**Kick-off: restaurant waiter robot**

We are to develop a robot that carries food from the kitchen to the tables along a magnetic floor strip. It has the shape of a friendly figure that holds its trays in its hands. The customer rents such machines to restaurants by the month. They travel in vans, change sites often and are handled by staff who have had no training. We plan 200 a year.

**What it must do**
- Carry two trays with 5 kg on each. Each must take a 300 × 180 mm serving board with a 200 mm stone pot.
- Hold the tray rims between 650 and 1,200 mm above the floor.
- Follow strip 30 to 50 mm wide and recognise tables by 125 kHz floor tags.
- Speak, show a face, let staff choose the table, and go home at one touch by a guest.
- Travel at 0.7 m/s fully loaded and work 10 hours on a charge.

**Where it works**
- Tiled floors, dry or freshly mopped, with 2 mm tile edges and ramps up to 1:12.
- At most 600 mm wide, 900 mm long and 1,700 mm tall; it turns round within a 1,300 mm circle.
- At most 65 kg empty.
- Soup spills, grease and daily wiping.

**Safety**
- An emergency stop to ISO 13850, independent of software. With its drive power cut, it stops within 500 mm on the level and holds on a ramp.
- Contact at ankle height anywhere across its front stops it.
- Standing loaded, it withstands a 100 N push at upper-tray height from any side.
- One person can roll it clear with no power.

**Service**
- Batteries, drives and controller are changed on site with hand tools.

We are a small-series builder of service machines. Our shop and regional suppliers cover casting, coating, machining, plastics moulding and forming, printing, sheet metal, tube work, welding, upholstery and electronics assembly.

The designer's answer:

## What the floor and the trays ask

I size at the limits: 65 kg plus 10 kg of food, 736 N. I assume grip of 0.6 on dry tile and 0.2 on wet, and 18 N of rolling drag, which is still to be tested.

- 1:12 ramp: 736 × 0.083 = 61 N, or 79 N with drag.
- 2 mm edge under a 50 mm castor: 0.43 × the load on the front pair, up to 329 N, gives 140 N.
- Arms: 10 kg of food and about 6 kg of rack give 78 N per arm, 375 mm ahead of the shoulder, or 29 N m.

## Keeping a top-heavy figure upright

The trays overhang the base, so the stance comes first. I estimate the loaded centre of gravity at 60 mm ahead of the axle and 490 mm high.

| Choice | Alternative | Why it loses |
|---|---|---|
| Six castors, one pair under the trays' overhang | Four castors | The front support moves from 210 to 112 mm ahead of the axle. The lever falls from 150 to 52 mm, and less than 736 × 52 / 1,068 = 36 N at the tray tips it. |
| Two lead-acid blocks, 12 kg, behind the axle | Lithium pack, about 3.5 kg | The centre moves 8.5 × 207 / 66.5 = 26 mm forward, and the push that tips it falls by about a third. |
| Sprung drive wheels | Rigid drive wheels | At a ramp's foot the floor drops 210 × 162 / 372 / 12 = 7.6 mm below the axle, and they lose it. |
| Rack carried by steel inside the arms | Post from the base | Stiffer, but the figure no longer holds its trays. |

## Wheels that stay on the floor

Each drive unit slides on two hardened 12 mm posts, with 8 mm of rise and 12 mm of drop. The wheel's middle is 40 mm outboard of the posts, so the linear bearings are long, at 57 mm. Two springs of 44 N and the unit's own weight press each 150 mm wheel down with 127 N, 254 N for both.

| Per wheel | Needed | Available |
|---|---|---|
| Ramp with drag | 3.0 N m | 3.3 N m rated |
| 2 mm edge from rest, with drag | 5.9 N m | 6.6 N m peak; coupling 10 peak |
| Holding on the ramp | 2.3 N m | brake, 3.1 N m |
| Outer bearing with the whole robot on two wheels | 368 × 24.5 / 16 = 563 N | a 6202 carries several kN |

The motor gives 40 W at 3,000 rpm through a 30:1 gearhead. That is 100 rpm, or 0.785 m/s. A jaw coupling keeps wheel load off the gearhead.

The brakes fall when current is cut. A sprung knob on the skirt's back lifts both through one Bowden cable while it is held out, so a dead robot still rolls. It has no lock: on a ramp, 61 N of slope beats 18 N of drag, and a robot left released would run away.

## Arms that carry, shells that clothe

The arms stay rigid, since the rack ties both hands together. Inside each runs a 21.3 × 2.6 mm pipe. Its upright leg sees 29,000 / 639 = 45 MPa.

The shoulders sit 198 mm out, but the waist is only 264 mm wide and the shells are lowered over the column. The shoulder beam therefore stops at 210 mm. A 21 mm spigot enters each end afterwards, and its flat is drawn against the beam's rear wall by M8 screws. At the socket the 29 N m acts on a flat 12.3 mm wide and asks 4.7 kN of one screw, against about 16 kN of preload in an M8 of class 8.8.

## Touch at the ankle

The bumper and its sensor tray slide 16 mm on four brass bushes and open a switch. Range sensors first slow the robot to 0.1 m/s. From there it needs about 4 mm to stop on a dry floor and 5.4 mm on a wet one, after up to 3 mm to trip the switch. That leaves (16 − 3 − 5.4) / 0.1 = 76 ms to switch, where 0.15 m/s would leave under 6; the switching delay is still to be tested.

Stop button, bumper switch and release-knob switch form one normally closed loop. It feeds the drive relay, both brakes and the drivers' enable inputs, so a broken lead also stops the robot.

## Pieces for 200 figures a year

| Pieces | Material | Process and what it asks |
|---|---|---|
| Skirt, torso and head halves, hatch, base cover | ABS | Vacuum forming, routing: draft, open halves; raised tools make the inside of the halves the exact face |
| Upper arms, forearms | PA6 | Rotational moulding: closed hollow bodies, 3 mm wall, opened afterwards |
| Bumper, sonar hood, elbow covers | PA12 | Printing: no tool for curved, ribbed shapes |
| Visor frame; visor cover | ABS; acrylic | Injection moulding with 1° draft; laser cutting, hot bending |
| Bulkhead, neck adapter, hem ring, seam strips, combs | ABS plate | Routed or cut |
| Chassis plates, motor brackets, post feet | S235 | Laser, some bent: 4 and 5 mm sheet |
| Column, beam, arm supports | S235 tube | Sawn or bent, welded |
| Rack's sheet pieces | 304 | Laser, bending, polishing: wipeable |
| Sensor tray, back panel, light brackets | 5052 aluminium | Laser, some bent |
| Wheel shafts; housings; pillars | C45; 6061; 11SMnPb30 | Turned |
| Spring seats; slide bushes | Acetal; brass | Turned |
| Controller | FR4 | Board assembly |

Bought: braked gearmotors, wheels, castors, linear bearings, batteries, drivers, sensors, screen, touch key, LED eyes, speaker, scarf and two stainless pans of 450 × 340 mm. The pans' flat floors, at least 390 × 280 mm, take the serving board.

## Leads

The loom rises through grommets in the decks and up the column. Each arm's leads part at a plug on the column, run beside the pipe and leave at the wrist. Combs at the controller take the pull off its plugs. Motor leads have slack for the wheel travel.

## Building it and opening it again

Bottom plate, batteries and sensor tray come first, then the middle deck with its posts. The drive units go up from below, and the top deck and column follow. Base cover, skirt and torso are lowered over them; arms, head, rack and trays finish the figure.

In service, batteries and controller leave through the hatch in the back, 200 × 506 mm clear between its ledges. A drive unit drops through the bottom plate once its post feet, leads and release cable are off. Pans are wiped in place or unscrewed from above.

## Check against the brief

| Target | Verdict |
|---|---|
| 5 kg per tray, board and pot | Met standing: 45 MPa in the arm's pipe against S235's 235, and room for the board; the arm's welds must still be worked out for jolts |
| Tray rims 650–1,200 mm | Met: 768 and 1,068 |
| Strip and tags | To be tested; track sensor 23.5 mm above the floor |
| Speech, face, table choice, one-touch return | Met: speaker, LED eyes, screen, touch key |
| 0.7 m/s | Met: 0.785 |
| 10 h | Missed: 480 Wh / 45 W = 10.7 h holds only at the 20-hour rate by which such blocks are sold; at the ten-hour rate it is about 0.93 × 10.7 = 9.9 h new, and less with aged batteries. The 45 W is to be tested |
| 600 × 900 × 1,700 mm | Met: 540 × 795 × 1,508 |
| 1,300 mm turning circle | Met: about 1,120 |
| 65 kg | To be weighed: about 61 calculated |
| 1:12 ramp | Met dry; missed wet, with 51 N of grip against 79 N |
| 2 mm edge | Missed from rest: 152 N of grip on dry tile against 158 N with drag; to be tested at speed |
| Spills and wiping | To be tested; sealed tray screws, sleeved hands, drained elbows |
| Stop in 500 mm | To be tested: 0.34 m calculated on wet tile, before switching delay |
| Holding on a ramp | Met dry: 83 N from the brakes against 61 N; missed wet, with 51 N of grip |
| ISO 13850 stop | Missed as drawn: one latching button, on the back, needs a yellow ground instead of white; the loop's performance level is to be worked out, then tested |
| Ankle contact across the front | Missed: the bumper covers 248 of 540 mm |
| 100 N push | Missed: about 80 N from behind. The robot leans through the wheels' 12 mm of drop first, which takes 490 × 12 / 210 = 28 mm off the 150 mm lever: 697 × 122 / 1,068 = 80 N |
| Rolling without power | To be tested: about 18 N, with one hand holding a knob 200 mm above the floor |
| Service on site | Met for batteries and controller; missed for drives, as nothing keeps the propped-up robot from tipping |
| Van travel with untrained staff | Missed: the model has no lashing points or lifting grips; add both, and work out how it is loaded |
| 200 a year | Met: forming and rotational tools for the shells, one small injection mould for the visor frame |

The trays reach 219 mm ahead of the bumper and have no contact switch, so people at that height depend on the range sensors. The bumper's stroke does not stop the robot from full speed. Castors left turned after reversing can cut its free travel to about 7 mm, where a wet floor asks 3 + 5.4 = 8.4 mm before switching delay. The shells' bonded seams will show.

Next steps, not yet in the model that follows; all hold up its release:

1. Set the front castors and the bumper 50 mm further forward, for 697 × (200 − 490 × 12 / 260) / 1,068 = 116 N from behind, and widen the base under the skirt to spread the castors until a slanting or sideways push takes 100 N too. Give the wheels 10 mm of rise, as a ramp's crest then asks 260 × 162 / 422 / 12 = 8.3 mm.
2. Widen the bumper to 540 mm, clear of turned castors.
3. Add contact edges to the trays, and a safety scanner that stops it short of people from full speed.
4. Press the drive wheels down with 79 / 0.2 = 395 N, for wet ramps and dry edges. On today's stance the rear castors would then lift at (302 × 0.21 − 697 × 0.06) / (71 × 0.49) = 0.6 m/s² of braking, and the brakes give 1.3, so work out springs, stance and braking together.
5. Raise the release knob to hand height, and find its cable a way past the decks and clear of the hatch.
6. Change drives on a stand that cannot tip.
7. Fit batteries of 450 / 0.8 / 24 = 23.4 Ah at the ten-hour rate, plus what the scanner draws, to last when aged. Check their room and the weight: all these changes have 4 kg left, of which the batteries take at least 12 × 3.4 / 20 = 2 kg.
8. Put a yellow ground behind the stop button, and add lashing points and lifting grips.
9. Ask the buyer: may staff push it off a wet edge?

design.py (build123d, millimetres) builds the pieces and their assembly, and ends with product, the parts list, where each made piece names the folder of its shop programs. Its other words: bodies: what moves as one, the first standing still; joins: how the copies of a body hold; joints: a tree, each at 0 in the pose drawn; holds_by: the pair that keeps a setting, or hand, or load; stops: copies that meet at the end of a range; couples: gears, screws, belts and cables; rolls: how it runs on the floor; springs: their two ends; cables: drawn only; order: each copy with the way it comes from, and how far; show: about six seconds of the product at work; along: threaded on before the wire is fixed; bends: pressed aside as the other moves; carries: the load of its use; yearly: how many are made in a year; spec: the ratings, loads, sizes and flows of such a product; drives: what moves each axis; tools: tool points with their payload. Part 1 of 4:

FILE: design.py
"""Restaurant waiter robot that follows a magnetic floor strip. It faces -y; +x is its own left."""
import math
from bisect import bisect
from functools import cache
from itertools import accumulate

from build123d import *


# ---- Skin ----
# They are drawn over raised tools, so that the inside, to which everything is fitted, is the exact face.
SKIRT_WALL, WALL, DRAFT, BOND, RIM_GAP = 4, 3, 1.5, 0.15, 0.085  # each rim stops half a glue line short of its seam
SEAM_T, STRIP_T, SEAM_W, SEAM_BOND = 6, 12, 20, 0.2  # webs and strips behind the bonded seams
HEM_Z, WAIST_Z, NECK_Z = 66, 822, 1268
# Sections: half width, depth to the front, depth to the back
HEM, WAIST, NECK, FOOT = (270, 286, 272, 2.45), (132, 90, 108, 2.6), (46, 44, 48, 2), (246, 258, 254, 2.45)
SKIRT = ((54, 250, 266, 252, 2.45), (68, 262, 278, 264, 2.45), (82, 268, 284, 270, 2.45), (98, *HEM), (126, *HEM),
         (200, 268, 273, 263, 2.45), (330, 256, 244, 242, 2.45), (420, 244, 222, 226, 2.45), (500, 230, 202, 211, 2.45),
         (580, 210, 180, 193, 2.45), (670, 183, 148, 166, 2.5), (750, 155, 116, 136, 2.55), (790, 140, 99, 118, 2.6),
         (810, *WAIST), (835, *WAIST))
TORSO = ((810, *WAIST), (837, *WAIST), (852, 141, 98, 114, 2.6), (878, 141, 98, 114, 2.6), (896, 135, 94, 106, 2.7),
         (925, 139, 99, 115, 2.9), (965, 145, 110, 130, 3.2), (1045, 153, 140, 135, 3.4), (1090, 156, 148, 135, 3.4),
         (1120, 157, 138, 135, 3.4), (1150, 158, 115, 133, 3.4), (1185, 158, 89, 124, 3.3), (1212, 157, 69, 102, 3.1),
         (1230, 153, 56, 80, 2.9), (1241, 138, 50, 66, 2.6), (1246, 100, 47, 57, 2.3), (1249, 62, 45, 51, 2),
         (1253, 49, 44, 49, 2), (1258, *NECK), (1263, *NECK), (1270, *NECK), (1280, *NECK))
HEAD = ((1256, *NECK), (1283, *NECK), (1294, 56, 70, 53, 2), (1316, 74, 93, 69, 2), (1360, 94, 101, 99, 2), (1410, 98, 94, 110, 2),
        (1458, 86, 73, 98, 2), (1490, 57, 48, 66, 2), (1504, 28, 24, 32, 2), (1508, 7, 7, 7, 2))
# Upper arm sections: height, y of the rear and of the front, depth outward, depth inward, fullness. The shoulder reaches in to the torso's flank
UPPER_ARM = ((1233, 6, -14, 12, 7, 2.2), (1231, 16, -24, 21, 26, 2.3), (1223, 30, -38, 32, 62, 2.5), (1206, 44, -52, 43, 78, 2.6), (1180, 51, -59, 47, 80, 2.6),
             (1150, 52, -60, 48, 78, 2.6), (1120, 51, -60, 48, 67, 2.6), (1090, 49, -59, 47, 50, 2.6), (1050, 47, -57, 45, 39, 2.5), (990, 43, -53, 40, 34, 2.4),
             (905, 38, -48, 32, 32, 2.4), (890, 38, -48, 32, 32, 2.4), (858, 38, -48, 32, 32, 2.4))
# Forearm and hand sections: y, height of the underside and of the top over the straight line of its belly, half width, fullness
FOREARM = ((50, 38, 76, 18, 2.8), (48, 28, 84, 24, 2.9), (41, 15, 91, 31, 3.1), (27, 3, 93, 37, 3.3), (10, 0, 88, 39, 3.3), (-15, 0, 81, 39, 3.3), (-50, 0, 73, 38, 3.2),
           (-120, 0, 68, 34, 3), (-200, 0, 63, 29, 3), (-270, 0, 58, 25, 3.3), (-320, 0, 57, 24, 3.6), (-345, 0, 50, 24, 3.8), (-370, 0, 39, 24, 3.8),
           (-392, 0, 29, 24, 3.8), (-401, 1, 24, 22, 3.6), (-406, 4, 18, 17, 3.2))
ARM_X, SPINE_Y, TOE_IN, SHOULDER_HOLE, HEAD_TIPS = 198, 22, 2.5, 32, (0.008, 0)
BELLY_Z, ARM_RISE = 805, 24  # the forearm's underside below the shoulder, and its slope
CUFF_Z, ELBOW_SLOT, ELBOW_RIB = 868, (34, 10, 10.5), 4  # the upper arm's end inside the forearm; the slot that passes the pipe: width, start, corner
CUFF_FLOOR = CUFF_Z - 2
FLANK_Z, SHOULDER_GAP = (1040, 1239), 1
ARM_LEAD_Z, ARM_LEAD_HOLE, GROMMET_ROOM = 1138, 16, 20  # inside the shoulder
FOREARM_SCREWS, WRIST_HOLE_Y, WRIST_HOLE_UP = (-295, -350), -262, 33
DRAIN_AT, DRAIN_HOLE = (6, 26), 4  # at the lowest point of each elbow
MOUTH_Z, MOUTH_R, MOUTH_DEEP = 1332, 10, 2.5
CHEST_PAD, CHEST_AT, CHEST_LEAN, CHEST_SLOPE, CHEST_EDGE = (146, 88, 10), (0, -91, 1186), 35.5, 30, 6
BACK_Y, BACK_PANEL, BACK_OPENING, BACK_Z = 108, (226, 222, 22), (198, 202, 10), 1073
BACK_SCREWS = [(x, y) for x in (-106, 106) for y in (-70, 70)]
HATCH, HATCH_Z, HATCH_GAP, LEDGE_STRIP = (200, 570, 3), 435, 1.5, (228, 52)  # passes a battery and the main board
HATCH_SCREWS = [(x, HATCH_Z + end * (HATCH[1] / 2 - 18)) for end in (1, -1) for x in (-75, 75)]
HEART = (".##...##.", "####.####", "#########", "#########", ".#######.", "..#####..", "...###...", "....#....")
HEART_Z, HEART_PITCH, HEART_HOLE = 608, 10.5, 4
SOCKET_Z, SOCKET_ANGLE, SOCKET_HOLE, SOCKET_FLANGE, SOCKET_SCREWS = 200, 52, 24, (26, 31), [(-9.5, 12), (9.5, -12)]  # D-size XLR chassis socket
KNOB_ANGLE, KNOB_THREAD, KNOB_HOLE, KNOB_BODY, KNOB_ROD, KNOB_PULL = 122, 16, 16.5, (15, 55), 6, 22  # hand release of the brakes, level with the socket; its barrel holds return spring and switch
BULKHEAD_T, WAIST_SEAT, NECK_SEAT, NECK_BORE = 25, 10, 9, 25
SEAT_PLAY, SEAT_LEAD_IN, INSERT_AT = 0.5, 2, WALL + 0.2  # where torso and head slip on dry
WAIST_SCREWS, WAIST_SCREW_Z, NECK_SCREWS, NECK_SCREW_Z = (15, 90, 165), 830, (90, 210, 330), 1276  # degrees round the body

# ---- Visor ----
VISOR_AT, VISOR_LEAN, VISOR_R, VISOR_BULGE, COVER_T = (0, -77, 1411), 14, 265, 18, 2
VISOR_HALF, VISOR_HIGH, VISOR_ARCH, VISOR_DRAFT, COVER_ANGLE = 99, 50, 6, 1, 21.8
CHEEK = ((-58, 62, 42), (-35, 33, 30), (-22, -2, 3), (-28, -34, -28), (-58, -62, -55))  # y, height over the visor's middle, and slope of the normal
FACE_WINDOW = (150, 88, 12)
VISOR_SCREW_ANGLE, VISOR_BLOCK, VISOR_HOLE, VISOR_SINK, VISOR_PILOT = 20.6, (87, 14, 6), 2.4, 4.2, (1.7, 11)  # the cover comes off for the matrix
BRACKET_W, BRACKET_PILOT, BRACKET_SCREWS = 96, 2.3, [(x, VISOR_AT[2] + 17) for x in (-38, 38)]
DOT_PITCH, DOT_D, MATRIX, MATRIX_SCREWS = 4.75, 3.75, (152, 76, 10), [(x, y) for x in (-80.5, 80.5) for y in (-28, 28)]
EYE = ("...###...", "..#####..", ".###.###.", ".##...##.", "###...###", "###...###", "###...###", "###...###", "####.####",
       "#########", "#########", ".#######.", ".#######.", "..#####..", "...###...")

# ---- Chassis: all of it
PLATE_Z, PLATE_T, PILLAR_L, PILLAR_AF, PILLAR_STUD, PILLAR_TAP, PILLAR_RELIEF = 68, 4, 190, 14, 16, 20, (6.2, 2.5)
FLOOR_Z = PLATE_Z + PLATE_T
MIDDLE_Z = FLOOR_Z + PILLAR_L
TOP_Z = MIDDLE_Z + PLATE_T + PILLAR_L
PILLARS = [(x, y) for x in (-115, 115) for y in (-112, 112)]
SKIRT_POSTS, SKIRT_POST_L, RING_T = [(s * x, y) for s in (-1, 1) for x, y in ((152, -188), (132, 200))], 40, 8
WELL = ((85, -234), (132, -212), (132, -164), (190, -160), (197, -110), (222, -85), (222, 85), (187, 168), (116, 183), (100, 229))  # half of the opening that passes over the chassis
PIT = ((220, 20), (216, 77), (208, 85), (116, 85), (116, 48), (8, 48))  # half of the opening through which a drive unit drops out
COVER_Z, COVER_TOP, COVER_EDGE, COVER_GAP = 26, FLOOR_Z + WALL, 6, 126
COVER_SCREWS, POST_HOLE = [(s * x, y) for s in (-1, 1) for x, y in ((210, -120), (152, 193))], 13
RING_Z = FLOOR_Z + SKIRT_POST_L
# Six castors, each as far out as it can swivel: a pair behind the bumper, under the overhang of the trays, and a pair ahead of and behind the drive wheels
CASTOR_SPOTS, CASTOR_HOLES, CASTOR_D, TRAIL, CASTOR_T = ((54, -230), (164, -132), (160, 142)), 38, 50, 20, 2.5
CASTORS, NOSE = [(s * x, y) for s in (1, -1) for x, y in CASTOR_SPOTS], (164, 58, 8)
CASTOR_SCREWS = [(x + i * CASTOR_HOLES / 2, y + j * CASTOR_HOLES / 2) for x, y in CASTORS for i in (-1, 1) for j in (-1, 1)]
BATTERY, BATTERY_Y, STRAP_X, STRAP = (181, 77, 167), 70, 35, (25, 1.5)  # 12 V 20 Ah block
POLE_X, POLE_INSET, POLE_H, POLE_TAP, LUG_T, LUG_L = 76, 15, 4, 9, 1, 20  # each pole has a flexible lead, so that the blocks may shift and differ
PACK_Y, POLE_Z = BATTERY_Y + BATTERY[1], FLOOR_Z + BATTERY[2] + POLE_H
POLES = [(s * POLE_X, PACK_Y + j * POLE_INSET) for s in (1, -1) for j in (-1, 1)]
CLIP_T, CLIP_W, CLIP_HOLE, CLIP_PLAY, CLIP_SLIDE = 2, 20, 14, 1, 4  # the clips slide to suit the blocks
CLIPS = [(s * (BATTERY[0] / 2 + CLIP_PLAY), y, 90 - 90 * s) for s in (1, -1) for y in (135, 167)] + [(x, BATTERY_Y - CLIP_PLAY, -90) for x in (-68, 68)]
GROMMET_HOLE = 40
FLOOR_GROMMET, MIDDLE_GROMMETS, TOP_GROMMETS = (0, -152), [(0, -100), (62, -100), (-62, -100)], [(45, 114), (-45, 114)]

WHEEL_D, WHEEL_W, TRACK = 150, 40, 384
RISE, DROP = 8, 12  # the crest and the foot of a 1:12 slope each ask for 7.6
AXLE_Z = WHEEL_D / 2
MOTOR_FACE, MOTOR_SQUARE, MOTOR_PCD, MOTOR_PILOT, MOTOR_SHAFT, MOTOR_SHAFT_L = 120, 80, 94, 34, 10, 20  # 80 mm gearhead flange
MOTOR_L, BRAKE_D, BRAKE_L = 90, 52, 20
LEVER, LEVER_PIVOT, LEVER_PIN, LEVER_SWING = (12, 3, 76), 31, 4, 8  # the brake's hand-release lever
COUPLING_D, COUPLING_HUB, COUPLING_GAP, JAW_L, JAW_ANGLE, SPIDER_D, SET_SCREW = 25, 11, 8, 7.5, 60, 12, (4, 6)  # jaw coupling 25 x 30
COUPLING_KEY, COUPLING_KEY_L, COUPLING_KEY_DEPTH, COUPLING_KEY_AT = 4, 10, 2.5, 6  # DIN 6885 key of the size that 80 mm gearheads come with, from the shaft's end
CARRIER_T = 5
HOUSING_AT = MOTOR_FACE + CARRIER_T
HOUSING_D, HOUSING_L, HOUSING_FLANGE, HOUSING_FLANGE_T, HOUSING_PCD, HOUSING_BORE, HOUSING_STEP = 48, 69, 70, 7.5, 59, 29, 37
BEARING_ID, BEARING_OD, BEARING_W, SPACER_L, SPACER_D, SPACER_BORE = 15, 35, 11, 5, 20, 30  # 6202
SPACER_HOLE, OUTER_SPACER_D = BEARING_ID + 0.25, BEARING_OD - 0.2
BEARINGS_AT = (HOUSING_AT + HOUSING_STEP, HOUSING_AT + HOUSING_STEP + BEARING_W + SPACER_L)
GROOVE_AT, GROOVE_D, GROOVE_W = HOUSING_STEP + 2 * BEARING_W + SPACER_L, 37, 1.6  # DIN 472 circlip 35
SHAFT_AT, SHAFT_L, SHAFT_STUB, SHAFT_STUB_L, SHAFT_TAP = MOTOR_FACE + MOTOR_SHAFT_L + COUPLING_GAP, 63, 12, 12, 16
HUB_AT, HUB_L, KEY_W, KEY_L, KEY_DEPTH, KEY_AT = BEARINGS_AT[1] + BEARING_W + SPACER_L, 18, 5, 14, 3, 202.5  # DIN 6885 key
SHELF_Z, SHELF_END, GUIDE_X, GUIDE_Y, GUIDE_D, GUIDE_TAP = 131, 168, 152, 62, 12, 16
POST_FOOT, POST_FOOT_HOLES, POST_FOOT_Z = ((14, -14), (19, 41)), [(-11, 33), (11, 33)], PLATE_Z - PLATE_T
GUIDE_L = MIDDLE_Z - PLATE_Z
BUSH_D, BUSH_L, BUSH_FLANGE, BUSH_FLANGE_T, BUSH_PCD, BUSH_SINK, BUSH_PLAY = 21, 57, 32, 6, 32, (7.5, 4.1), 0.04  # LMK12LUU linear ball bearing
BUSH_Z = SHELF_Z + CARRIER_T + BUSH_FLANGE_T
BUFFER_T = BUSH_Z - BUSH_L - DROP - PLATE_Z
SPRING_D, SPRING_WIRE, SPRING_COILS, SPRING_FREE, SPRING_L = 22, 2, 12, 86, 60  # 1.7 N/mm
SEAT_FLANGE, SEAT_FLANGE_T, SEAT_D, SEAT_BORE = 24, 3, 17, 12.5
SPRING_Z, SEAT_L = BUSH_Z + SEAT_FLANGE_T, SEAT_FLANGE_T + SPRING_L - RISE
CLAMP_D, CLAMP_W, CLAMP_SLIT, CLAMP_SCREW, CLAMP_Z = 28, 11, 1.5, (9.8, 4), SPRING_Z + SPRING_L  # shaft collar that sets the spring's preload
GUIDES = [(s * GUIDE_X, y) for s in (1, -1) for y in (-GUIDE_Y, GUIDE_Y)]

# ---- Bumper and floor sensors ----
SHEET_T, BUMPER_R, BUMPER_Y, BUMPER_ANGLE, BUMPER_END, BUMPER_WINDOW = 2, 148, -152, 43, 28, (32, 12, 0.5)
BUMPER_Z, BUMPER_TOP, BUMPER_T, BUMPER_EDGE = 20, 52, 4, 7
SLOT_R, SLOT_TOP = (131, 138), 61  # the dark band between bumper and hem
HOOD_Y, HOOD_TOP, HOOD_T = -271, 64, 1.6  # its raised middle, over the sonars
FLOOR_SONAR, HORN, FLOOR_SONAR_HOLES = (18, 20, 18), (7, 14, 6), 10  # the horn's diameter, height and length
SENSOR_T, SENSOR_SPACER, SENSOR_PLAY, EAR_HOLE, EAR_Z, EAR_NUT_HOLE = 3, 24, 0.5, 16, 31, 5.4
SENSOR_Z = PLATE_Z - SENSOR_SPACER - SENSOR_PLAY - SENSOR_T
STROKE = 16  # the bumper slides back until it is level with the skirt
SENSOR_HANGERS = [(s * x, y) for s in (-1, 1) for x, y in ((60, -92), (106, -200))]
SLIDE_D, SLIDE_SLOT, SLIDE_FLANGE, SLIDE_BORE, CASTOR_ROOM = 10, 10.5, (18, 2), 5.3, 86
CASTOR_AHEAD = 5  # more room ahead of the front castors, so that the tray opens its switch however they stand
TRACK_Y, READER_Y, SONAR_AT, RANGER_Y, RANGER, RANGER_HOLES = -168, -116, (13, -272), -292, (31, 20, 11), 25
TAIL_Y, TAIL_W, TAIL_LEG = -72, 80, 18  # the tray's upturned tail takes the spring and holds the switch shut
TAIL_FACE = TAIL_Y + SENSOR_T
SWITCH, SWITCH_X, SWITCH_LEVER, SWITCH_PRESS, SWITCH_HOLES = (28, 16, 10), 20, 1, 0.6, ((-11.1, -5.15), (11.1, 5.15))  # V-size microswitch
SWITCH_Y = TAIL_FACE - SWITCH_LEVER - SWITCH[1] / 2
SWITCH_SCREWS = [(SWITCH_X + x, SWITCH_Y + y) for x, y in SWITCH_HOLES]
PULL_D, PULL_WIRE, PULL_COILS, PULL_FREE, PULL_L, PULL_X, PULL_Z, ANCHOR_D = 10, 1, 30, 47, 68, -28, 59, 4  # tension spring of 0.4 N/mm
ANCHOR = (PULL_X, TAIL_FACE - PULL_L - ANCHOR_D / 2)
TRACK_SCREWS, READER_SCREWS = [(-70, TRACK_Y), (70, TRACK_Y)], [(-35, READER_Y), (35, READER_Y)]
SONAR_SCREWS = [(s * SONAR_AT[0] + i * FLOOR_SONAR_HOLES / 2, SONAR_AT[1]) for s in (1, -1) for i in (-1, 1)]

UPRIGHT, UPRIGHT_L, TUBE_WALL, BEAM, BEAM_WALL, BEAM_L = 20, 680.5, 1.5, 30, 4, 210
HEAD_T, HEAD_GROMMET, HEAD_GROMMET_HOLE = 6, (0, SPINE_Y + 32), 20
UPRIGHTS = [(x, SPINE_Y + y) for y in (-35, 35) for x in (-45, 45)]
FOOT_SCREWS = [(x, SPINE_Y + y) for x in (-70, 70) for y in (-50, 50)]
UPRIGHT_Z = TOP_Z + 2 * PLATE_T
SHOULDER_Z = UPRIGHT_Z + UPRIGHT_L + HEAD_T + BEAM / 2
ARM_BOLTS, ARM_END, SPIGOT_D, SPIGOT_FLAT, ARM_SOCKET_L = (45, 80), 28, 21, 8.5, 36
SPIGOT_L = ARM_X + ARM_SOCKET_L / 2 - ARM_END
BEAM_Y = SPINE_Y + SPIGOT_FLAT + BEAM_WALL - BEAM / 2
PIPE_D, PIPE_WALL, PIPE_R = 21.3, 2.6, 45  # half-inch pipe
PIPE_BED, PIPE_REACH = 0.15, 402  # the pipe is bedded on the forearm's floor, and runs so far from the elbow
ELBOW_Z = BELLY_Z + (WALL + PIPE_BED + PIPE_D / 2) / math.cos(math.radians(ARM_RISE))
BAR_T, BAR_Y, BAR_EDGE, BAR_CHEEK, PALM_SPACER, PALM_SCREWS = 4, (-391, -338), -9, (30, 3), 14, [(0, -347), (0, -383)]  # the cheek's leg, and how far it laps the pipe's middle
TIE_Z, TIE_W, TIE_LEG, TIE_HOLE, TIE_SLIDE, TIE_PILOT = WAIST_Z - WAIST_SEAT + BULKHEAD_T, 110, 28, 18, 4, 16  # brackets from the waist to the column
TIE_X = [x for x, y in UPRIGHTS[:2]]
ARM_PLUG, ARM_PLUG_Z = (11, 40), 1040

# ---- Rack and trays ----
RACK_Y, TRAY, TRAY_T, UPPER_DEPTH, LOWER_DEPTH = -353, (450, 340, 28), 0.7, 48, 20
WRIST_Z, WRIST_T, WRIST_X, WRIST_W, SPLAY = 1016, 4, (158, 208), 104, 3
PALM_D, PALM_HOLE, PALM_SEAL = 10, 14, (15, 9.5, 12)  # a silicone sleeve grips each spacer, and is squeezed by a quarter in the hand
BAR_Z = WRIST_Z - PALM_SPACER - BAR_T
UPPER_SCREWS, LOWER_SCREWS, TRAY_SEAL = (177, 41), (187, 105), (9, 1)
SONAR_BAR, SONAR_BAR_Y, TRAY_SONAR_X = (398, 24), 60, 125  # under the lower tray
FRAME_H, FRAME_TOP, FRAME_FOOT, STRUT_W, RAIL_H, CROSSBAR, LEDGE = 262, 56, 152, 26, 48, (-140, -118), 52
HANGER, HANGER_TOP, HANGER_SLOT, RAIL_SCREW_Y, RACK_SCREWS = (52, 20), 34, (7, 46), -222, [(-18, -16), (18, -16)]  # two flat bars, open between them
BOSS_D, BOSS_EDGE = 46, 0.5  # parts the bars at their foot
SLEEVE_D, SLEEVE_L = 10, HANGER[1] - 2 * SHEET_T  # parts them inside the side box
BOX_T, BOX_HALF, BOX_Y, BOX_WINDOW, BOX_SENSOR = 1.5, 72, (-48, 40), (28, 10), (61, 1)
RANGER_SPACER = 5
LENS_Z = -RANGER_SPACER - RANGER[2] / 2
KEY_BOX, KEY_Y, KEY_SCREWS = (86, 16), -5, [(-37, -5), (37, -5)]  # 86 mm wall-switch size

# ---- Electrics: all of it
DECK_Z = MIDDLE_Z + PLATE_T
RAIL_Y, RAIL_L = 70, 230  # EN 60715 rail
RAIL_X = {"fuse": -76, "breaker": -56, "relay": -30, "logic": -4, "drive": 16, "return": 36, "charge fuse": 56, "diode": 76, "link fuse": 96}
DRIVER, DRIVER_AT, CONVERTER, CONVERTER_AT, MODULE, MODULE_AT = (62, 76, 30), (88, -24), (56, 60, 26), (0, -22), (36, 56, 20), (110, 22)
BOARD, BOARD_Z, BOARD_HOLES = (176, 100, 1.6), 630, [(x, y) for x in (-82, 82) for y in (-28, 28)]
MOUNT_Y, MOUNT_SCREWS, MOUNT_PILOT, STANDOFF_L = UPRIGHTS[-1][1] + UPRIGHT / 2, [(x, y) for x in (-45, 45) for y in (-56, 56)], 3.3, 10
LOWER_PLUGS = {"left driver": -76, "left sonar": -61, "reader": -46, "charger": -33, "supply": -19, "relay": 1, "brakes": 17, "bumper": 30, "track": 46, "right sonar": 61, "right driver": 76}
UPPER_PLUGS = {"radio": -64, "left arm": -43, "power button": -23, "screen": -5, "eyes": 15, "stop": 34, "right arm": 52, "voice": 69}
LEAD_D = {**dict.fromkeys((*LOWER_PLUGS, *UPPER_PLUGS), 3.5), **dict.fromkeys(("supply", "screen", "eyes", "relay", "stop", "brakes", "bumper", "left arm", "right arm"), 4), "charger": 3}
LEAD_Z, COMB, COMB_Y, COMB_SCREWS, COMB_PILOT = STANDOFF_L + 4.5, (170, 18, 6), 76, (-70, 70), (2.3, 9)
SPEAKER_Y, SPEAKER_LEAN, SPEAKER_UP, SPEAKER_HOLE, SPEAKER_SCREWS = -168, 10, 142, 72, 62
SPEAKER_FEET = [(-35, SPEAKER_Y - 16), (35, SPEAKER_Y - 16)]
SCREEN_Y, SCREEN_CUTOUT, SCREEN_SCREWS = 19, (192, 138), [(x, y) for x in (-70, 70) for y in (-75, 75)]  # 7 inch panel
STOP_AT, POWER_AT, STOP_HOLE, POWER_HOLE = (22, -83), (-22, -83), 22, 19

# ---- Scarf: centre, heading, half width and half thickness of each fold ----
SCARF_DRAPE = (((-52, -24, 1261), (0.4, -1, 0), 4, 5), ((-38, -51, 1254), (1, -0.8, 0), 7, 11), ((0, -64, 1251), (1, 0, 0), 8, 13), ((40, -50, 1255), (1, 0.8, 0), 7, 11), ((53, -22, 1261), (0.4, 1, 0), 4, 5))
SCARF_TAIL = (((-53, -14, 1269), (-1, -0.1, 0.2), 10, 8), ((-76, -19, 1273), (-1, -0.25, 0.1), 20, 19), ((-99, -30, 1271), (-0.7, -0.65, -0.25), 28, 21), ((-112, -52, 1250), (-0.25, -0.7, -0.7), 32, 12),
              ((-116, -74, 1220), (-0.2, -0.6, -0.8), 27, 8), ((-122, -88, 1197), (-0.2, -0.6, -0.8), 17, 6), ((-129, -99, 1176), (-0.2, -0.6, -0.8), 7, 4))

SINK = 9.4  # for an M4 countersunk head
CLEAR = {3: 3.4, 4: 4.5, 5: 5.5, 6: 6.6, 8: 9}
PITCH = {3: 0.5, 4: 0.7, 5: 0.8, 6: 1, 8: 1.25}
UP = (Align.CENTER, Align.CENTER, Align.MIN)
DOWN = (Align.CENTER, Align.CENTER, Align.MAX)
FLIP = Rot(180, 0, 0)


def sin(degrees):
    return math.sin(math.radians(degrees))


def cos(degrees):
    return math.cos(math.radians(degrees))


# ---- Places ----
DRIVES = [Pos(0, 0, AXLE_Z) * Rot(0, 0, turn) * Plane.YZ.location for turn in (0, 180)]
ARMS = [Pos(s * ARM_X, SPINE_Y) * Rot(0, 0, -s * TOE_IN) for s in (1, -1)]
ELBOW = Pos(0, 0, ELBOW_Z) * Rot(-ARM_RISE, 0, 0)  # in an arm's coordinates; its -y runs up the forearm's pipe
WRISTS = [Pos(0, RACK_Y, WRIST_Z) * Rot(0, 0, turn) for turn in (0, 180)]
SIDES = [w * Pos(WRIST_X[1], 0, -WRIST_T) * Rot(0, -SPLAY, 0) * Pos(2 * WRIST_T, 0, 0) * Plane.YZ.location for w in WRISTS]
BOXES = [side * Pos(0, 0, SHEET_T + HANGER[1]) for side in SIDES]
LOWER_Z = (SIDES[0] * Pos(0, -FRAME_H, -SHEET_T)).position.Z - SHEET_T
VISOR = Pos(VISOR_AT) * Rot(-VISOR_LEAN, 0, 0) * Plane.XZ.location
VISOR_SCREWS = [VISOR * Pos(0, 0, VISOR_BULGE - VISOR_R) * Rot(0, s * VISOR_SCREW_ANGLE, 0) * Pos(0, 0, VISOR_R) for s in (1, -1)]
BRACKET = VISOR * Pos(0, 0, -MATRIX[2] - SHEET_T)
BRACKET_FEET = [Pos(x, -SEAM_T / 2 - SHEET_T, z) * Plane.XZ.location for x, z in BRACKET_SCREWS]
REARWARD = Plane((0, 0, 0), x_dir=(-1, 0, 0), z_dir=(0, 1, 0)).location
BACK = Pos(0, BACK_Y, BACK_Z) * REARWARD
MOUNT = Pos(0, MOUNT_Y, BOARD_Z) * REARWARD
SPEAKER_FACE = Pos(0, 0, 2 * SHEET_T) * Rot(90 - SPEAKER_LEAN, 0, 0) * Pos(0, SPEAKER_UP, -2 * SHEET_T)
SPEAKER = Pos(0, SPEAKER_Y, TOP_Z + PLATE_T) * SPEAKER_FACE
EARS = [Pos(0, BUMPER_Y, EAR_Z) * Rot(0, 0, s * BUMPER_ANGLE) * Pos(s * EAR_HOLE, -BUMPER_R) * Plane.XZ.location for s in (1, -1)]
PALMS = [(arm * Pos(s * x, y)).position for arm, s in zip(ARMS, (1, -1)) for x, y in PALM_SCREWS]
POST_FEET = [Pos(x, y, POST_FOOT_Z) * Rot(0, 0, 0 if y > 0 else 180) for x, y in GUIDES]
TIES = [Pos(0, y + s * UPRIGHT / 2, TIE_Z) * Rot(0, 0, 90 - 90 * s) for s, (x, y) in ((-1, UPRIGHTS[0]), (1, UPRIGHTS[-1]))]
ARM_PLUGS = [Pos(x, y, ARM_PLUG_Z) * Rot(0, 0, 0 if x > 0 else 180) * Pos(UPRIGHT / 2 + 1 + ARM_PLUG[0] / 2, 0) for x, y in UPRIGHTS[:1:-1]]
LEVERS = [drive * Pos(0, LEVER_PIVOT, MOTOR_FACE - MOTOR_L - BRAKE_L / 2) for drive in DRIVES]
LUGS = [Pos(x, y, POLE_Z) * Rot(0, 0, 180 if x > 0 else 0) for x, y in POLES]
UNDER_TRAY = Pos(0, RACK_Y - SONAR_BAR_Y, LOWER_Z - SHEET_T - SENSOR_T)


# ---- Lofted shells ----
def upright(rows):
    return tuple((-half, z, half, z, front, back, n) for z, half, front, back, n in rows)


def eased(rows, count=90):
    """Rows on curves that pass through the given ones and never overshoot them."""
    steps = [max(math.dist(a[:2], b[:2]), math.dist(a[2:4], b[2:4]), abs(b[4] - a[4])) for a, b in zip(rows, rows[1:])]
    rates = [[(v - u) / h for u, v in zip(a, b)] for a, b, h in zip(rows, rows[1:], steps)]
    slopes = [rates[0], *([2 * p * q / (p + q) if p * q > 0 else 0 for p, q in zip(a, b)] for a, b in zip(rates, rates[1:])), rates[-1]]
    starts, out = [0, *accumulate(h ** 0.6 for h in steps)], []
    for i in range(count):
        s = starts[-1] * i / (count - 1)
        k = min(bisect(starts, s), len(steps)) - 1
        t, h = (s - starts[k]) / (starts[k + 1] - starts[k]), steps[k]
        out.append([(1 + 2 * t) * (1 - t) ** 2 * a + t * (1 - t) ** 2 * h * p + t * t * (3 - 2 * t) * b + t * t * (t - 1) * h * q
                    for a, b, p, q in zip(rows[k], rows[k + 1], slopes[k], slopes[k + 1])])
    return out


def arch(half, high, n, draft=DRAFT):
    """Half a section as a spline from +half over the crown to -half; n is 2 for an ellipse and more for a fuller shape."""
    lean = math.tan(math.radians(draft)) * abs(high)
    turns = [k * 180 / 400 for k in range(401)]
    rise = [abs(sin(t)) ** (2 / n) if 0 < t < 180 else 0 for t in turns]
    fine = [((half - lean * r) * math.copysign(abs(cos(t)) ** (2 / n), cos(t)), high * r) for t, r in zip(turns, rise)]
    run = [0, *accumulate(math.dist(a, b) for a, b in zip(fine, fine[1:]))]
    spots = [(min(bisect(run, s := run[-1] * k / 16), 400) - 1, s) for k in range(17)]
    points = [Vector(*(u + (v - u) * (s - run[i]) / (run[i + 1] - run[i]) for u, v in zip(fine[i], fine[i + 1]))) for i, s in spots]
    ways = [Vector(-lean, way * high).normalized() * (run[-1] / 16) for way in (1, -1)]
    return Edge.make_spline(points, ways, parameters=list(range(17)), scale=False)


def bows(body, side):
    """The half sections of a body on that side of its parting plane."""
    rows, plane = BODIES[body]
    for u0, v0, u1, v1, out, back, n in eased(rows) if body in SEAMLESS else ((*r[:5], *r[4:]) for r in eased([(*r[:4], r[4 if side > 0 else 5], r[6]) for r in rows])):
        a, b = plane.from_local_coords((u0, v0)), plane.from_local_coords((u1, v1))
        yield Plane((a + b) / 2, x_dir=a - b, z_dir=(a - b).cross(plane.z_dir)) * arch((a - b).length / 2, out if side > 0 else -back, n)


@cache
def skin(body, side):
    """The solid half of a body on that side of its parting plane."""
    return Solid.make_loft([Wire([bow, Edge.make_line(bow @ 1, bow @ 0)]) for bow in bows(body, side)])


@cache
def surface(body, side):
    return max(skin(body, side).faces(), key=lambda face: face.area)


def beneath(body, side, depth, u, v):
    face = surface(body, side)
    return face.position_at(u, v) - face.normal_at(u, v) * depth


@cache
def room(body, side, depth, past=6, short=(0, 0)):
    """What lies deeper than depth under the skin. It runs past the parting plane, so that it leaves a shell open, and may stop a share short of each end."""
    plane, count, wires = BODIES[body][1], 130, []
    for k in range(count + 1):
        v = short[0] + (1 - sum(short)) * (k / count - 0.6 * math.sin(2 * math.pi * k / count) / (2 * math.pi))
        points = [beneath(body, side, depth, i / 24, v) for i in range(25)]
        across = (points[0].project_to_plane(plane) - points[-1].project_to_plane(plane)).normalized()
        if k in (0, count):
            end = Plane(points[12], z_dir=across.cross(plane.z_dir))
            points = [p.project_to_plane(end) for p in points]
        feet = [p.project_to_plane(plane) - plane.z_dir * side * past + across * way * past * sin(DRAFT) for p, way in ((points[-1], -1), (points[0], 1))]
        corners = [points[-1], *feet, points[0]]
        wires.append(Wire([Edge.make_spline(points, parameters=list(range(25))), *(Edge.make_line(a, b) for a, b in zip(corners, corners[1:]))]))
    return Solid.make_loft(wires)


def lengthwise(body, side, depth, u, count=120):
    """Points that lie depth under the skin, from depth inside one flat end to depth inside the other."""
    limits = []
    for v, inside in ((0, 0.2), (1, 0.8)):
        a, b, c = (surface(body, side).position_at(share, v) for share in (0, 0.5, 1))
        square = (b - a).cross(c - a).normalized()
        for _ in range(36):
            middle = (v + inside) / 2
            v, inside = (v, middle) if abs((beneath(body, side, depth, u, middle) - a).dot(square)) > depth else (middle, inside)
        limits.append(v)
    return [beneath(body, side, depth, u, limits[0] + (limits[1] - limits[0]) * k / count) for k in range(count + 1)]


@cache
def whole(body, depth=0):
    """A seamless body, or what lies deeper than depth under its skin."""
    if not depth:
        return Solid.make_loft([Wire(pair) for pair in zip(bows(body, 1), bows(body, -1))])
    wires = []
    for halves in zip(*(zip(*(lengthwise(body, side, depth, i / 24) for i in range(25))) for side in (1, -1))):
        first, last = (((halves[0][i] + halves[1][i]) / 2).project_to_plane(BODIES[body][1]) for i in (0, -1))
        wires.append(Wire([Edge.make_spline([first, *half[1:-1], last], parameters=list(range(25))) for half in halves]))
    return Solid.make_loft(wires)


def rim(body, depth, u, keep, t=SEAM_T):
    """Points along the edge of a seam's strip, depth under the skin, in the coordinates of the parting plane."""
    face, points = surface(body, 1), []
    for k in range(201):
        share = t / 2 * 0.01 / (face.position_at(abs(u - 0.01), k / 200) - face.position_at(u, k / 200)).length
        points.append(BODIES[body][1].to_local_coords(beneath(body, 1, depth, abs(u - share), k / 200)))
    return [(p.X, p.Y) for p in points if keep(p)]


def girth(section, depth, draft=DRAFT):
    """The level outline that lies depth inside a section."""
    half, front, back, n = section
    edges = []
    for high in (back, -front):
        bow = arch(half, high, n, draft)
        points = [bow @ (k / 32) + Vector(0, 0, 1).cross(bow % (k / 32)) * depth * math.copysign(1, high) for k in range(33)]
        edges.append(Edge.make_spline([Vector(half - depth, 0), *points[1:-1], Vector(depth - half, 0)]))
    return Face(Wire(edges))


def spot(body, side, start, way):
    """The place where a line meets the skin, with z along the outward normal."""
    point, normal = min(skin(body, side).find_intersection_points(Axis(start, way)), key=lambda hit: -hit[0].dot(Vector(way)))
    return Plane(point, x_dir=Vector(0, 0, 1).cross(normal), z_dir=normal).location


def round_about(body, z, angles):
    """Places on the skin at one height, with level axes."""
    planes = [Plane(spot(body, -1 if sin(a) > 0 else 1, (0, 0, z), (cos(a), sin(a), 0))) for a in angles]
    return [Plane(p.origin, x_dir=p.x_dir, z_dir=(p.z_dir.X, p.z_dir.Y, 0)).location for p in planes]


def belly(y):
    """The height of the forearm's straight underside."""
    return BELLY_Z - y * sin(ARM_RISE) / cos(ARM_RISE)


SEAMLESS = {"upper arm": (tuple((rear, z, front, z, *rest) for z, rear, front, *rest in UPPER_ARM), Plane.YZ),
            "forearm": (tuple((y, belly(y) + low, y, belly(y) + high, half, half, n) for y, low, high, half, n in FOREARM), Plane.YZ)}
BODIES = {"skirt": (upright(SKIRT), Plane.XZ), "torso": (upright(TORSO), Plane.XZ), "head": (upright(HEAD), Plane.XZ), **SEAMLESS}


@cache
def places():
    """Screws, sockets and grommets that stand square on the curved shells; those of the arm are in the left arm's coordinates."""
    socket = spot("skirt", -1, (0, 0, SOCKET_Z), (cos(SOCKET_ANGLE), sin(SOCKET_ANGLE), 0))
    return {"hatch": [spot("skirt", -1, (x, 0, z), (0, 1, 0)) for x, z in HATCH_SCREWS], "socket": socket,
            "socket screws": [socket * Pos(x, y) for x, y in SOCKET_SCREWS], "knob": spot("skirt", -1, (0, 0, SOCKET_Z), (cos(KNOB_ANGLE), sin(KNOB_ANGLE), 0)),
            "waist": round_about("torso", WAIST_SCREW_Z, WAIST_SCREWS), "neck": round_about("head", NECK_SCREW_Z, NECK_SCREWS),
            "torso leads": [spot("torso", -1, (0, SPINE_Y, ARM_LEAD_Z), (s, 0, 0)) for s in (1, -1)],
            "shoulder": spot("upper arm", -1, (0, 0, SHOULDER_Z), (-sin(TOE_IN), cos(TOE_IN), 0)),
            "wrist": [spot("forearm", s, (0, WRIST_HOLE_Y, belly(WRIST_HOLE_Y) + WRIST_HOLE_UP), (s, 0, 0)) for s in (1, -1)],
            "forearm": [ELBOW * Pos(0, y, -PIPE_D / 2 - PIPE_BED - WALL) * FLIP for y in FOREARM_SCREWS]}


def on_hand(place, s):
    """A place on the left arm (1), or its mirror image on the right (-1)."""
    (x, y, z), (i, j, k) = place.position, Plane(place).z_dir
    return Plane((s * x, y, z), z_dir=(s * i, j, k)).location


def on_arms(spots):
    return [arm * on_hand(place, s) for arm, s in zip(ARMS, (1, -1)) for place in spots]


def dots(pattern, pitch):
    return [((i - (len(row) - 1) / 2) * pitch, ((len(pattern) - 1) / 2 - j) * pitch) for j, row in enumerate(pattern) for i, c in enumerate(row) if c == "#"]


def tube(place, d, start, end):
    """A round cutter along the z of a place."""
    return place * Solid.make_cylinder(d / 2, end - start, Plane.XY.offset(start))


def window(size, z, side=-1):
    """A cutter with round corners through the front (side 1) or the back (side -1) of a shell."""
    with BuildPart(mode=Mode.PRIVATE) as cutter:
        with BuildSketch(Plane.XZ):
            with Locations((0, z)):
                RectangleRounded(*size)
        extrude(amount=side * 400)
    return cutter.part


def seam(body, side):
    """The plane in which the rim of a half is trimmed; its z points into that half."""
    plane = BODIES[body][1]
    return Plane(plane.z_dir * side * RIM_GAP, z_dir=plane.z_dir * side)


def make_skirt_front():
    with BuildPart() as part:
        add(skin("skirt", 1))
        split(bisect_by=seam("skirt", 1))
        split(bisect_by=Plane.XY.offset(HEM_Z))
        split(bisect_by=Plane.XY.offset(WAIST_Z - RIM_GAP), keep=Keep.BOTTOM)
        add(room("skirt", 1, SKIRT_WALL), mode=Mode.SUBTRACT)
        with BuildSketch(Plane.XZ):
            with Locations([(x, HEART_Z + z) for x, z in dots(HEART, HEART_PITCH)]):
                Circle(HEART_HOLE / 2)
        extrude(amount=400, mode=Mode.SUBTRACT)
    return part.part


def make_skirt_back():
    with BuildPart() as part:
        add(skin("skirt", -1))
        split(bisect_by=seam("skirt", -1))
        split(bisect_by=Plane.XY.offset(HEM_Z))
        split(bisect_by=Plane.XY.offset(WAIST_Z - RIM_GAP), keep=Keep.BOTTOM)
        add(room("skirt", -1, SKIRT_WALL), mode=Mode.SUBTRACT)
        add(window(HATCH, HATCH_Z), mode=Mode.SUBTRACT)
        add([tube(places()["socket"], SOCKET_HOLE, -10, 5), *(tube(p, CLEAR[3], -10, 5) for p in places()["socket screws"])], mode=Mode.SUBTRACT)
        add(tube(places()["knob"], KNOB_HOLE, -10, 5), mode=Mode.SUBTRACT)
    return part.part


def make_hatch():
    with BuildPart() as part:
        add(skin("skirt", -1))
        with Locations((0, 200, HATCH_Z)):
            Box(HATCH[0] - 2 * HATCH_GAP, 380, HATCH[1] - 2 * HATCH_GAP, mode=Mode.INTERSECT)
        add(room("skirt", -1, SKIRT_WALL), mode=Mode.SUBTRACT)
        add([sunk(place, CLEAR[4], SINK) for place in places()["hatch"]], mode=Mode.SUBTRACT)
    return part.part


def ledge_z(end):
    return HATCH_Z + end * (HATCH[1] / 2 - 6)


def ledge(end):
    """A strip behind the upper (1) or lower (-1) end of the opening, on which the hatch lands."""
    with BuildPart() as part:
        with Locations((0, 200, ledge_z(end))):
            Box(LEDGE_STRIP[0], 380, LEDGE_STRIP[1])
        add(room("skirt", -1, SKIRT_WALL + BOND), mode=Mode.INTERSECT)
        add(room("skirt", -1, 2 * SKIRT_WALL + BOND), mode=Mode.SUBTRACT)
        add([tube(place, 5, -14, 0) for place in places()["hatch"] if end * (place.position.Z - HATCH_Z) > 0], mode=Mode.SUBTRACT)
    return part.part


def make_upper_ledge():
    return ledge(1)


def make_lower_ledge():
    return ledge(-1)


def chest_pad(depth):
    wide, high, corner = CHEST_PAD
    plane = Plane(Pos(CHEST_AT) * Rot(-CHEST_LEAN, 0, 0) * Plane.XZ.location)
    with BuildPart(mode=Mode.PRIVATE) as pad:
        for down in (depth, 14 + depth):
            grow = down * cos(CHEST_SLOPE) / sin(CHEST_SLOPE) - depth / sin(CHEST_SLOPE)
            with BuildSketch(plane.offset(-down)):
                RectangleRounded(wide + 2 * grow, high + 2 * grow, corner + grow)
        loft()
        fillet(pad.faces().sort_by(Axis(plane.origin, plane.z_dir))[-1].edges(), CHEST_EDGE - depth)
    return pad.part


def back_flat(depth):
    return Solid.make_box(400, 100, 340, Plane((-200, BACK_Y - depth, 897)))


@cache
def torso_body(side, depth, past=0):
    """Half of the torso, depth under its skin, with the pad on the chest or the flat on the back."""
    half = room("torso", side, depth, past) if past else skin("torso", side)
    return half.fuse(chest_pad(depth)) if side > 0 else half.cut(back_flat(depth))


def make_torso_front():
    with BuildPart() as part:
        add(torso_body(1, 0))
        split(bisect_by=seam("torso", 1))
        split(bisect_by=Plane.XY.offset(WAIST_Z + RIM_GAP))
        split(bisect_by=Plane.XY.offset(NECK_Z - RIM_GAP), keep=Keep.BOTTOM)
        add(torso_body(1, WALL, 6), mode=Mode.SUBTRACT)
    return part.part


def make_torso_back():
    with BuildPart() as part:
        add(torso_body(-1, 0))
        split(bisect_by=seam("torso", -1))
        split(bisect_by=Plane.XY.offset(WAIST_Z + RIM_GAP))
        split(bisect_by=Plane.XY.offset(NECK_Z - RIM_GAP), keep=Keep.BOTTOM)
        add(torso_body(-1, WALL, 6), mode=Mode.SUBTRACT)
        add(window(BACK_OPENING, BACK_Z), mode=Mode.SUBTRACT)
        add(tube(Pos(0, SPINE_Y, SHOULDER_Z) * Rot(0, 90, 0), SHOULDER_HOLE, -200, 200), mode=Mode.SUBTRACT)
        add([tube(BACK * Pos(x, y), 4, -8, 5) for x, y in BACK_SCREWS], mode=Mode.SUBTRACT)
        add([tube(place, CLEAR[5], -8, 5) for place in places()["waist"]], mode=Mode.SUBTRACT)
        add([tube(place, ARM_LEAD_HOLE, -8, 5) for place in places()["torso leads"]], mode=Mode.SUBTRACT)
    return part.part


@cache
def head_body(side, depth, past=0):
    """Half of the head, depth under its skin, with the mouth in the front one."""
    half = room("head", side, depth, past, HEAD_TIPS) if past else skin("head", side)
    mouth = spot("head", 1, (0, 0, MOUTH_Z), (0, -1, 0)) * Pos(0, 0, MOUTH_R - MOUTH_DEEP) * Rot(0, 90, 0)
    return half.cut(tube(mouth, 2 * (MOUTH_R + depth), -60, 60)) if side > 0 else half


def head_half(side):
    with BuildPart() as part:
        add(head_body(side, 0))
        split(bisect_by=seam("head", side))
        split(bisect_by=Plane.XY.offset(NECK_Z + RIM_GAP))
        add(head_body(side, WALL, 6), mode=Mode.SUBTRACT)
        add([tube(place, CLEAR[5], -8, 5) for place in places()["neck"] if place.position.Y * side < 0], mode=Mode.SUBTRACT)
        if side > 0:
            add(window(FACE_WINDOW, VISOR_AT[2], side=1), mode=Mode.SUBTRACT)
    return part.part


def make_head_front():
    return head_half(1)


def make_head_back():
    return head_half(-1)


@cache
def flank(gap):
    """The torso's left side, grown by gap, in the left arm's coordinates."""
    face = surface("torso", 1)
    levels = [v for v in (k / 100 for k in range(101)) if FLANK_Z[0] < face.position_at(1, v).Z < FLANK_Z[1]]
    shares = [(1, 0.02 + 0.03 * i) for i in range(8, -1, -1)] + [(-1, 0.02 + 0.03 * i) for i in range(11)]
    wires = []
    for v in levels:
        points = [beneath("torso", side, -gap, 1 - share, v) for side, share in shares]
        if v in (levels[0], levels[-1]):
            points = [Vector(p.X, p.Y, points[9].Z) for p in points]
        wires.append(Wire([Edge.make_spline(points, parameters=[-side * share for side, share in shares]), Edge.make_line(points[-1], points[0])]))
    return ARMS[0].inverse() * Solid.make_loft(wires)


def shoulder_holes():
    """Place and diameter of the holes for spigot and leads, in the face that lies on the torso, and for the key, in the back."""
    inward = [ARMS[0].inverse() * Pos(spot("torso", -1, (0, SPINE_Y, z), (1, 0, 0)).position) * Rot(0, -90, 0) for z in (SHOULDER_Z, ARM_LEAD_Z)]
    return [*zip(inward, (SPIGOT_D + 0.5, GROMMET_ROOM)), (places()["shoulder"], ARM_LEAD_HOLE)]


def upper_arm_body(depth):
    return whole("upper arm", depth).cut(flank(SHOULDER_GAP + depth))

@cache
def make_left_upper_arm():
    """Its shoulder is moulded to the torso's flank, and sits on the spigot; its open end is bonded into the forearm."""
    with BuildPart() as part:
        add(upper_arm_body(0))
        split(bisect_by=Plane.XY.offset(CUFF_Z))
        add(upper_arm_body(WALL), mode=Mode.SUBTRACT)
        add([tube(place, d, -10, 5) for place, d in shoulder_holes()], mode=Mode.SUBTRACT)
    return part.part


def mirrored(piece):
    with BuildPart() as part:
        add(piece)
        mirror(about=Plane.YZ, mode=Mode.REPLACE)
    return part.part


def make_right_upper_arm():
    return mirrored(make_left_upper_arm())


def cuff():
    """The outline of the forearm's opening for the upper arm."""
    z, rear, front, out, inward, n = UPPER_ARM[-1]
    return Pos(0, (rear + front) / 2, CUFF_FLOOR) * Rot(0, 0, 90) * girth(((rear - front) / 2, out, inward, n), -BOND)


def elbow_slot(inset=0):
    """The outline of the slot in the back of the elbow."""
    wide, start, corner = ELBOW_SLOT
    return Pos(0, start + 30, BELLY_Z - 30) * rounded_face(wide - 2 * inset, 60 - 2 * inset, corner - inset)


@cache
def forearm_moulding():
    """The hollow forearm and hand, opened for the upper arm."""
    return whole("forearm").cut(Solid.extrude(cuff(), (0, 0, 60))).cut(whole("forearm", WALL))


def make_forearm():
    """It slides onto the support from the front, and serves either side."""
    with BuildPart() as part:
        add(forearm_moulding())
        extrude(elbow_slot(), amount=130, dir=(0, 0, 1), mode=Mode.SUBTRACT)
        add([tube(Pos(x, y, BAR_Z), PALM_HOLE, 0, 20) for x, y in PALM_SCREWS], mode=Mode.SUBTRACT)
        add([tube(place, d, -8, 5) for name, d in (("wrist", ARM_LEAD_HOLE), ("forearm", CLEAR[5])) for place in places()[name]], mode=Mode.SUBTRACT)
    return part.part


def make_elbow_cover():
    """It fills the slot flush, and its rib bears on the bend of the pipe."""
    bend = Pos(0, -PIPE_R, ELBOW_Z + PIPE_R * math.tan(math.radians(45 + ARM_RISE / 2))) * Rot(0, 90, 0)
    with BuildPart() as part:
        extrude(elbow_slot(BOND), amount=130, dir=(0, 0, 1))
        extrude(cuff(), amount=60, dir=(0, 0, 1), mode=Mode.SUBTRACT)
        add(whole("forearm"), mode=Mode.INTERSECT)
        add(whole("forearm", WALL), mode=Mode.SUBTRACT)
        with Locations((0, FOREARM[0][0] - WALL / 2, CUFF_Z - 28)):
            Box(ELBOW_RIB, 70, 24, align=(Align.CENTER, Align.MAX, Align.CENTER))
        add(tube(bend, 2 * (PIPE_R + BOND) + PIPE_D, -ELBOW_RIB, ELBOW_RIB), mode=Mode.SUBTRACT)
        add(tube(Pos(*DRAIN_AT, BELLY_Z), DRAIN_HOLE, -30, 0), mode=Mode.SUBTRACT)
    return part.part


# ---- What is bonded into the shells ----
def seam_strip(body, wall, low, high, least_x):
    with BuildPart() as part:
        with BuildSketch():
            with BuildLine():
                edge = rim(body, wall + SEAM_BOND, 1, lambda p: low < p.Y < high and abs(p.X) > least_x, STRIP_T)
                back = [(x - math.copysign(SEAM_W, x), z) for x, z in edge[::8] + edge[-1:] if z < high - SEAM_W]
                Spline(edge)
                Polyline(edge[-1], *back[::-1], edge[0])
            make_face()
        extrude(amount=STRIP_T / 2, both=True)
    return part.part


def make_skirt_seam_strip():
    return seam_strip("skirt", SKIRT_WALL, RING_Z + RING_T + 4, WAIST_Z - 30, 0)


def make_torso_seam_strip():
    return seam_strip("torso", WALL, WAIST_Z + BULKHEAD_T, NECK_Z - 32, 130)


def make_head_former():
    with BuildPart() as part:
        with BuildSketch():
            with BuildLine():
                sides = [rim("head", WALL + SEAM_BOND, u, lambda p: NECK_Z + 50 < p.Y and abs(p.X) > 30) for u in (0, 1)]
                for side in sides:
                    Spline(side)
                Line(sides[0][0], sides[1][0])
                Line(sides[0][-1], sides[1][-1])
            make_face()
            with Locations((0, VISOR_AT[2] - 15)):
                SlotOverall(116, 56, rotation=90, mode=Mode.SUBTRACT)
            with Locations(BRACKET_SCREWS):
                Circle(BRACKET_PILOT / 2, mode=Mode.SUBTRACT)
        extrude(amount=SEAM_T / 2, both=True)
    return part.part


def rounded_outline(corners, radius):
    outline = Face(Wire.make_polygon(corners))
    return outline.fillet_2d(radius, outline.vertices())


def well():
    return rounded_outline([*WELL, *((-x, y) for x, y in WELL[::-1])], 12)


def holes(points, d):
    """Round faces at the points, to be cut from a sketch as holes."""
    return [Pos(x, y) * Face(Wire.make_circle(d / 2)) for x, y in points]


def make_hem_ring():
    with BuildPart() as part:
        with BuildSketch():
            add(girth(HEM, SKIRT_WALL + BOND))
            add([well(), *holes(SKIRT_POSTS, CLEAR[5])], mode=Mode.SUBTRACT)
        extrude(amount=RING_T)
    return part.part


def dry_seat(section, low, high):
    """The spigot over which a shell slips, with its lead-in."""
    levels = ((low, 0), (high - SEAT_LEAD_IN, 0), (high, SEAT_LEAD_IN))
    return Solid.make_loft([(Pos(0, 0, z) * girth(section, WALL + SEAT_PLAY + inset)).outer_wire() for z, inset in levels], ruled=True)


TIE_FEET = [tie * Pos(x, TIE_HOLE) for tie in TIES for x in TIE_X]


def make_waist_bulkhead():
    z = WAIST_Z - WAIST_SEAT
    with BuildPart() as part:
        with BuildSketch(Plane.XY.offset(z)):
            add(girth(WAIST, SKIRT_WALL + BOND))
        extrude(amount=WAIST_SEAT)
        add(dry_seat(WAIST, WAIST_Z, z + BULKHEAD_T))
        with BuildSketch(Plane.XY.offset(z)) as opening:
            with Locations((0, SPINE_Y)):
                Rectangle(136, 106)
                Rectangle(BEAM_L + 8, BEAM + 20)
            fillet(opening.vertices(), 6)
        extrude(amount=BULKHEAD_T, mode=Mode.SUBTRACT)
        add([tube(place, 6, -INSERT_AT - 11, 0) for place in places()["waist"]], mode=Mode.SUBTRACT)
        add([tube(foot, MOUNT_PILOT, -TIE_PILOT, 0) for foot in TIE_FEET], mode=Mode.SUBTRACT)
    return part.part


def make_neck_adapter():
    z = NECK_Z - NECK_SEAT
    with BuildPart() as part:
        with BuildSketch(Plane.XY.offset(z)):
            add(girth(NECK, WALL + BOND))
        extrude(amount=NECK_SEAT)
        add(dry_seat(NECK, NECK_Z, z + BULKHEAD_T))
        add(tube(Pos(0, 0, z), NECK_BORE, 0, BULKHEAD_T), mode=Mode.SUBTRACT)
        add([tube(place, 6, -INSERT_AT - 11, 0) for place in places()["neck"]], mode=Mode.SUBTRACT)
    return part.part


def base_body(depth, low):
    """The base cover's shape, depth under its skin."""
    body = Solid.make_loft([(Pos(0, 0, z) * girth(FOOT, depth + (z - COVER_Z) * sin(2), 0)).outer_wire() for z in (low, COVER_TOP - depth)], ruled=True)
    return body.fillet(COVER_EDGE - depth, body.faces().sort_by(Axis.Z)[-1].edges())


def make_base_cover():
    with BuildPart() as part:
        add(base_body(0, COVER_Z))
        add(base_body(WALL, COVER_Z - 5), mode=Mode.SUBTRACT)
        with BuildSketch():
            add([well(), *holes(SKIRT_POSTS, POST_HOLE), *holes(COVER_SCREWS, CLEAR[4])])
            with Locations((0, -260)):
                Rectangle(2 * COVER_GAP, 120)
        extrude(amount=100, mode=Mode.SUBTRACT)
    return part.part


# ---- Visor and eyes ----
def visor_drum(radius):
    return VISOR * Solid.make_cylinder(radius, 300, Plane((0, -150, VISOR_BULGE - VISOR_R), z_dir=(0, 1, 0)))


def barrel(half, high, top, bottom):
    """An outline with straight ends whose upper and lower edges bow outward."""
    return Face(Wire([Edge.make_three_point_arc((half, high), (0, high + top), (-half, high)), Edge.make_line((-half, high), (-half, -high)),
                      Edge.make_three_point_arc((-half, -high), (0, -high - bottom), (half, -high)), Edge.make_line((half, -high), (half, high))]))


def visor_pane():
    axis = Axis((0, 0, VISOR_BULGE - VISOR_R), (0, 1, 0))
    section = Face(Wire.make_polygon([(0, y, VISOR_BULGE - z) for y, z in ((-80, COVER_T), (80, COVER_T), (80, 0), (-80, 0))]))
    with BuildPart() as part:
        add(Solid.revolve(section.rotate(axis, -COVER_ANGLE), 2 * COVER_ANGLE, axis))
        with BuildSketch():
            add(barrel(VISOR_HALF + 1, VISOR_HIGH + 0.5, 2.5, 11))
        extrude(amount=40, both=True, mode=Mode.INTERSECT)
    return part.part


def sunk(place, d, sink):
    """The cutter of a countersunk hole through a shell."""
    return place * Rot(0, 0, 90) * turned([(0, -10), (d, -10), (d, (d - sink) / 2), (sink + 4, 2), (0, 2)])


def make_visor_cover():
    with BuildPart() as part:
        add(visor_pane())
        add([sunk(VISOR.inverse() * place, VISOR_HOLE, VISOR_SINK) for place in VISOR_SCREWS], mode=Mode.SUBTRACT)
    return part.part


def rounded_face(wide, high, corner):
    face = Face.make_rect(wide, high)
    return face.fillet_2d(corner, face.vertices())


def drafted(outline):
    """A body through the visor's depth that narrows toward the head; outline gives its section for an inset."""
    return Solid.make_loft([(Pos(0, y, VISOR_AT[2]) * Plane.XZ.location * outline((y - VISOR_AT[1]) * sin(VISOR_DRAFT))).outer_wire() for y in (-130, 0)], ruled=True)


def visor_tub(depth):
    z = VISOR_AT[2]
    with BuildPart(mode=Mode.PRIVATE) as tub:
        add(drafted(lambda inset: barrel(VISOR_HALF - depth - inset, VISOR_HIGH - depth - inset, VISOR_ARCH, VISOR_ARCH)))
        with BuildSketch(Plane.YZ):  # the round ends of the cheeks
            with BuildLine():
                Spline([(y - depth * cos(lean), z + rise - depth * sin(lean)) for y, rise, lean in CHEEK])
                Polyline([(y - depth * cos(lean), z + rise - depth * sin(lean)) for y, rise, lean in (CHEEK[-1], (-140, -70, -90), (-140, 70, 90), CHEEK[0])])
            make_face()
        extrude(amount=110, both=True, mode=Mode.INTERSECT)
    return tub.part


def visor_hollow():
    """The inside of the tub, whose floor lies on the head, and the window through that floor."""
    wide, high, corner = FACE_WINDOW
    return visor_tub(WALL).cut(room("head", 1, -BOND - WALL)), drafted(lambda inset: rounded_face(wide - 1 - 2 * inset, high - 1 - 2 * inset, corner - inset))


def make_visor_frame():
    with BuildPart() as part:
        add(visor_tub(0))
        add(room("head", 1, -BOND), mode=Mode.SUBTRACT)
        for hollow in visor_hollow():
            add(hollow, mode=Mode.SUBTRACT)
        add(visor_drum(VISOR_R - COVER_T), mode=Mode.INTERSECT)
    return part.part


def visor_block(drilled=True):
    """It is bonded inside one end of the frame, right under the cover, and takes the cover's screw."""
    inner, deep, t = VISOR_BLOCK
    outer = VISOR_HALF - WALL - BOND / 2
    with BuildPart() as part:
        with BuildSketch(Plane.XZ):
            top = [(x, VISOR_BULGE - VISOR_R + math.sqrt((VISOR_R - COVER_T) ** 2 - x * x)) for x in (outer, inner)]
            Polygon(*top, (inner, -deep), (outer - deep * sin(VISOR_DRAFT), -deep), align=None)
        extrude(amount=t / 2, both=True)
        if drilled:
            add(tube(VISOR.inverse() * VISOR_SCREWS[0], VISOR_PILOT[0], -VISOR_PILOT[1], 0), mode=Mode.SUBTRACT)
    return part.part


def make_visor_block():
    return visor_block()
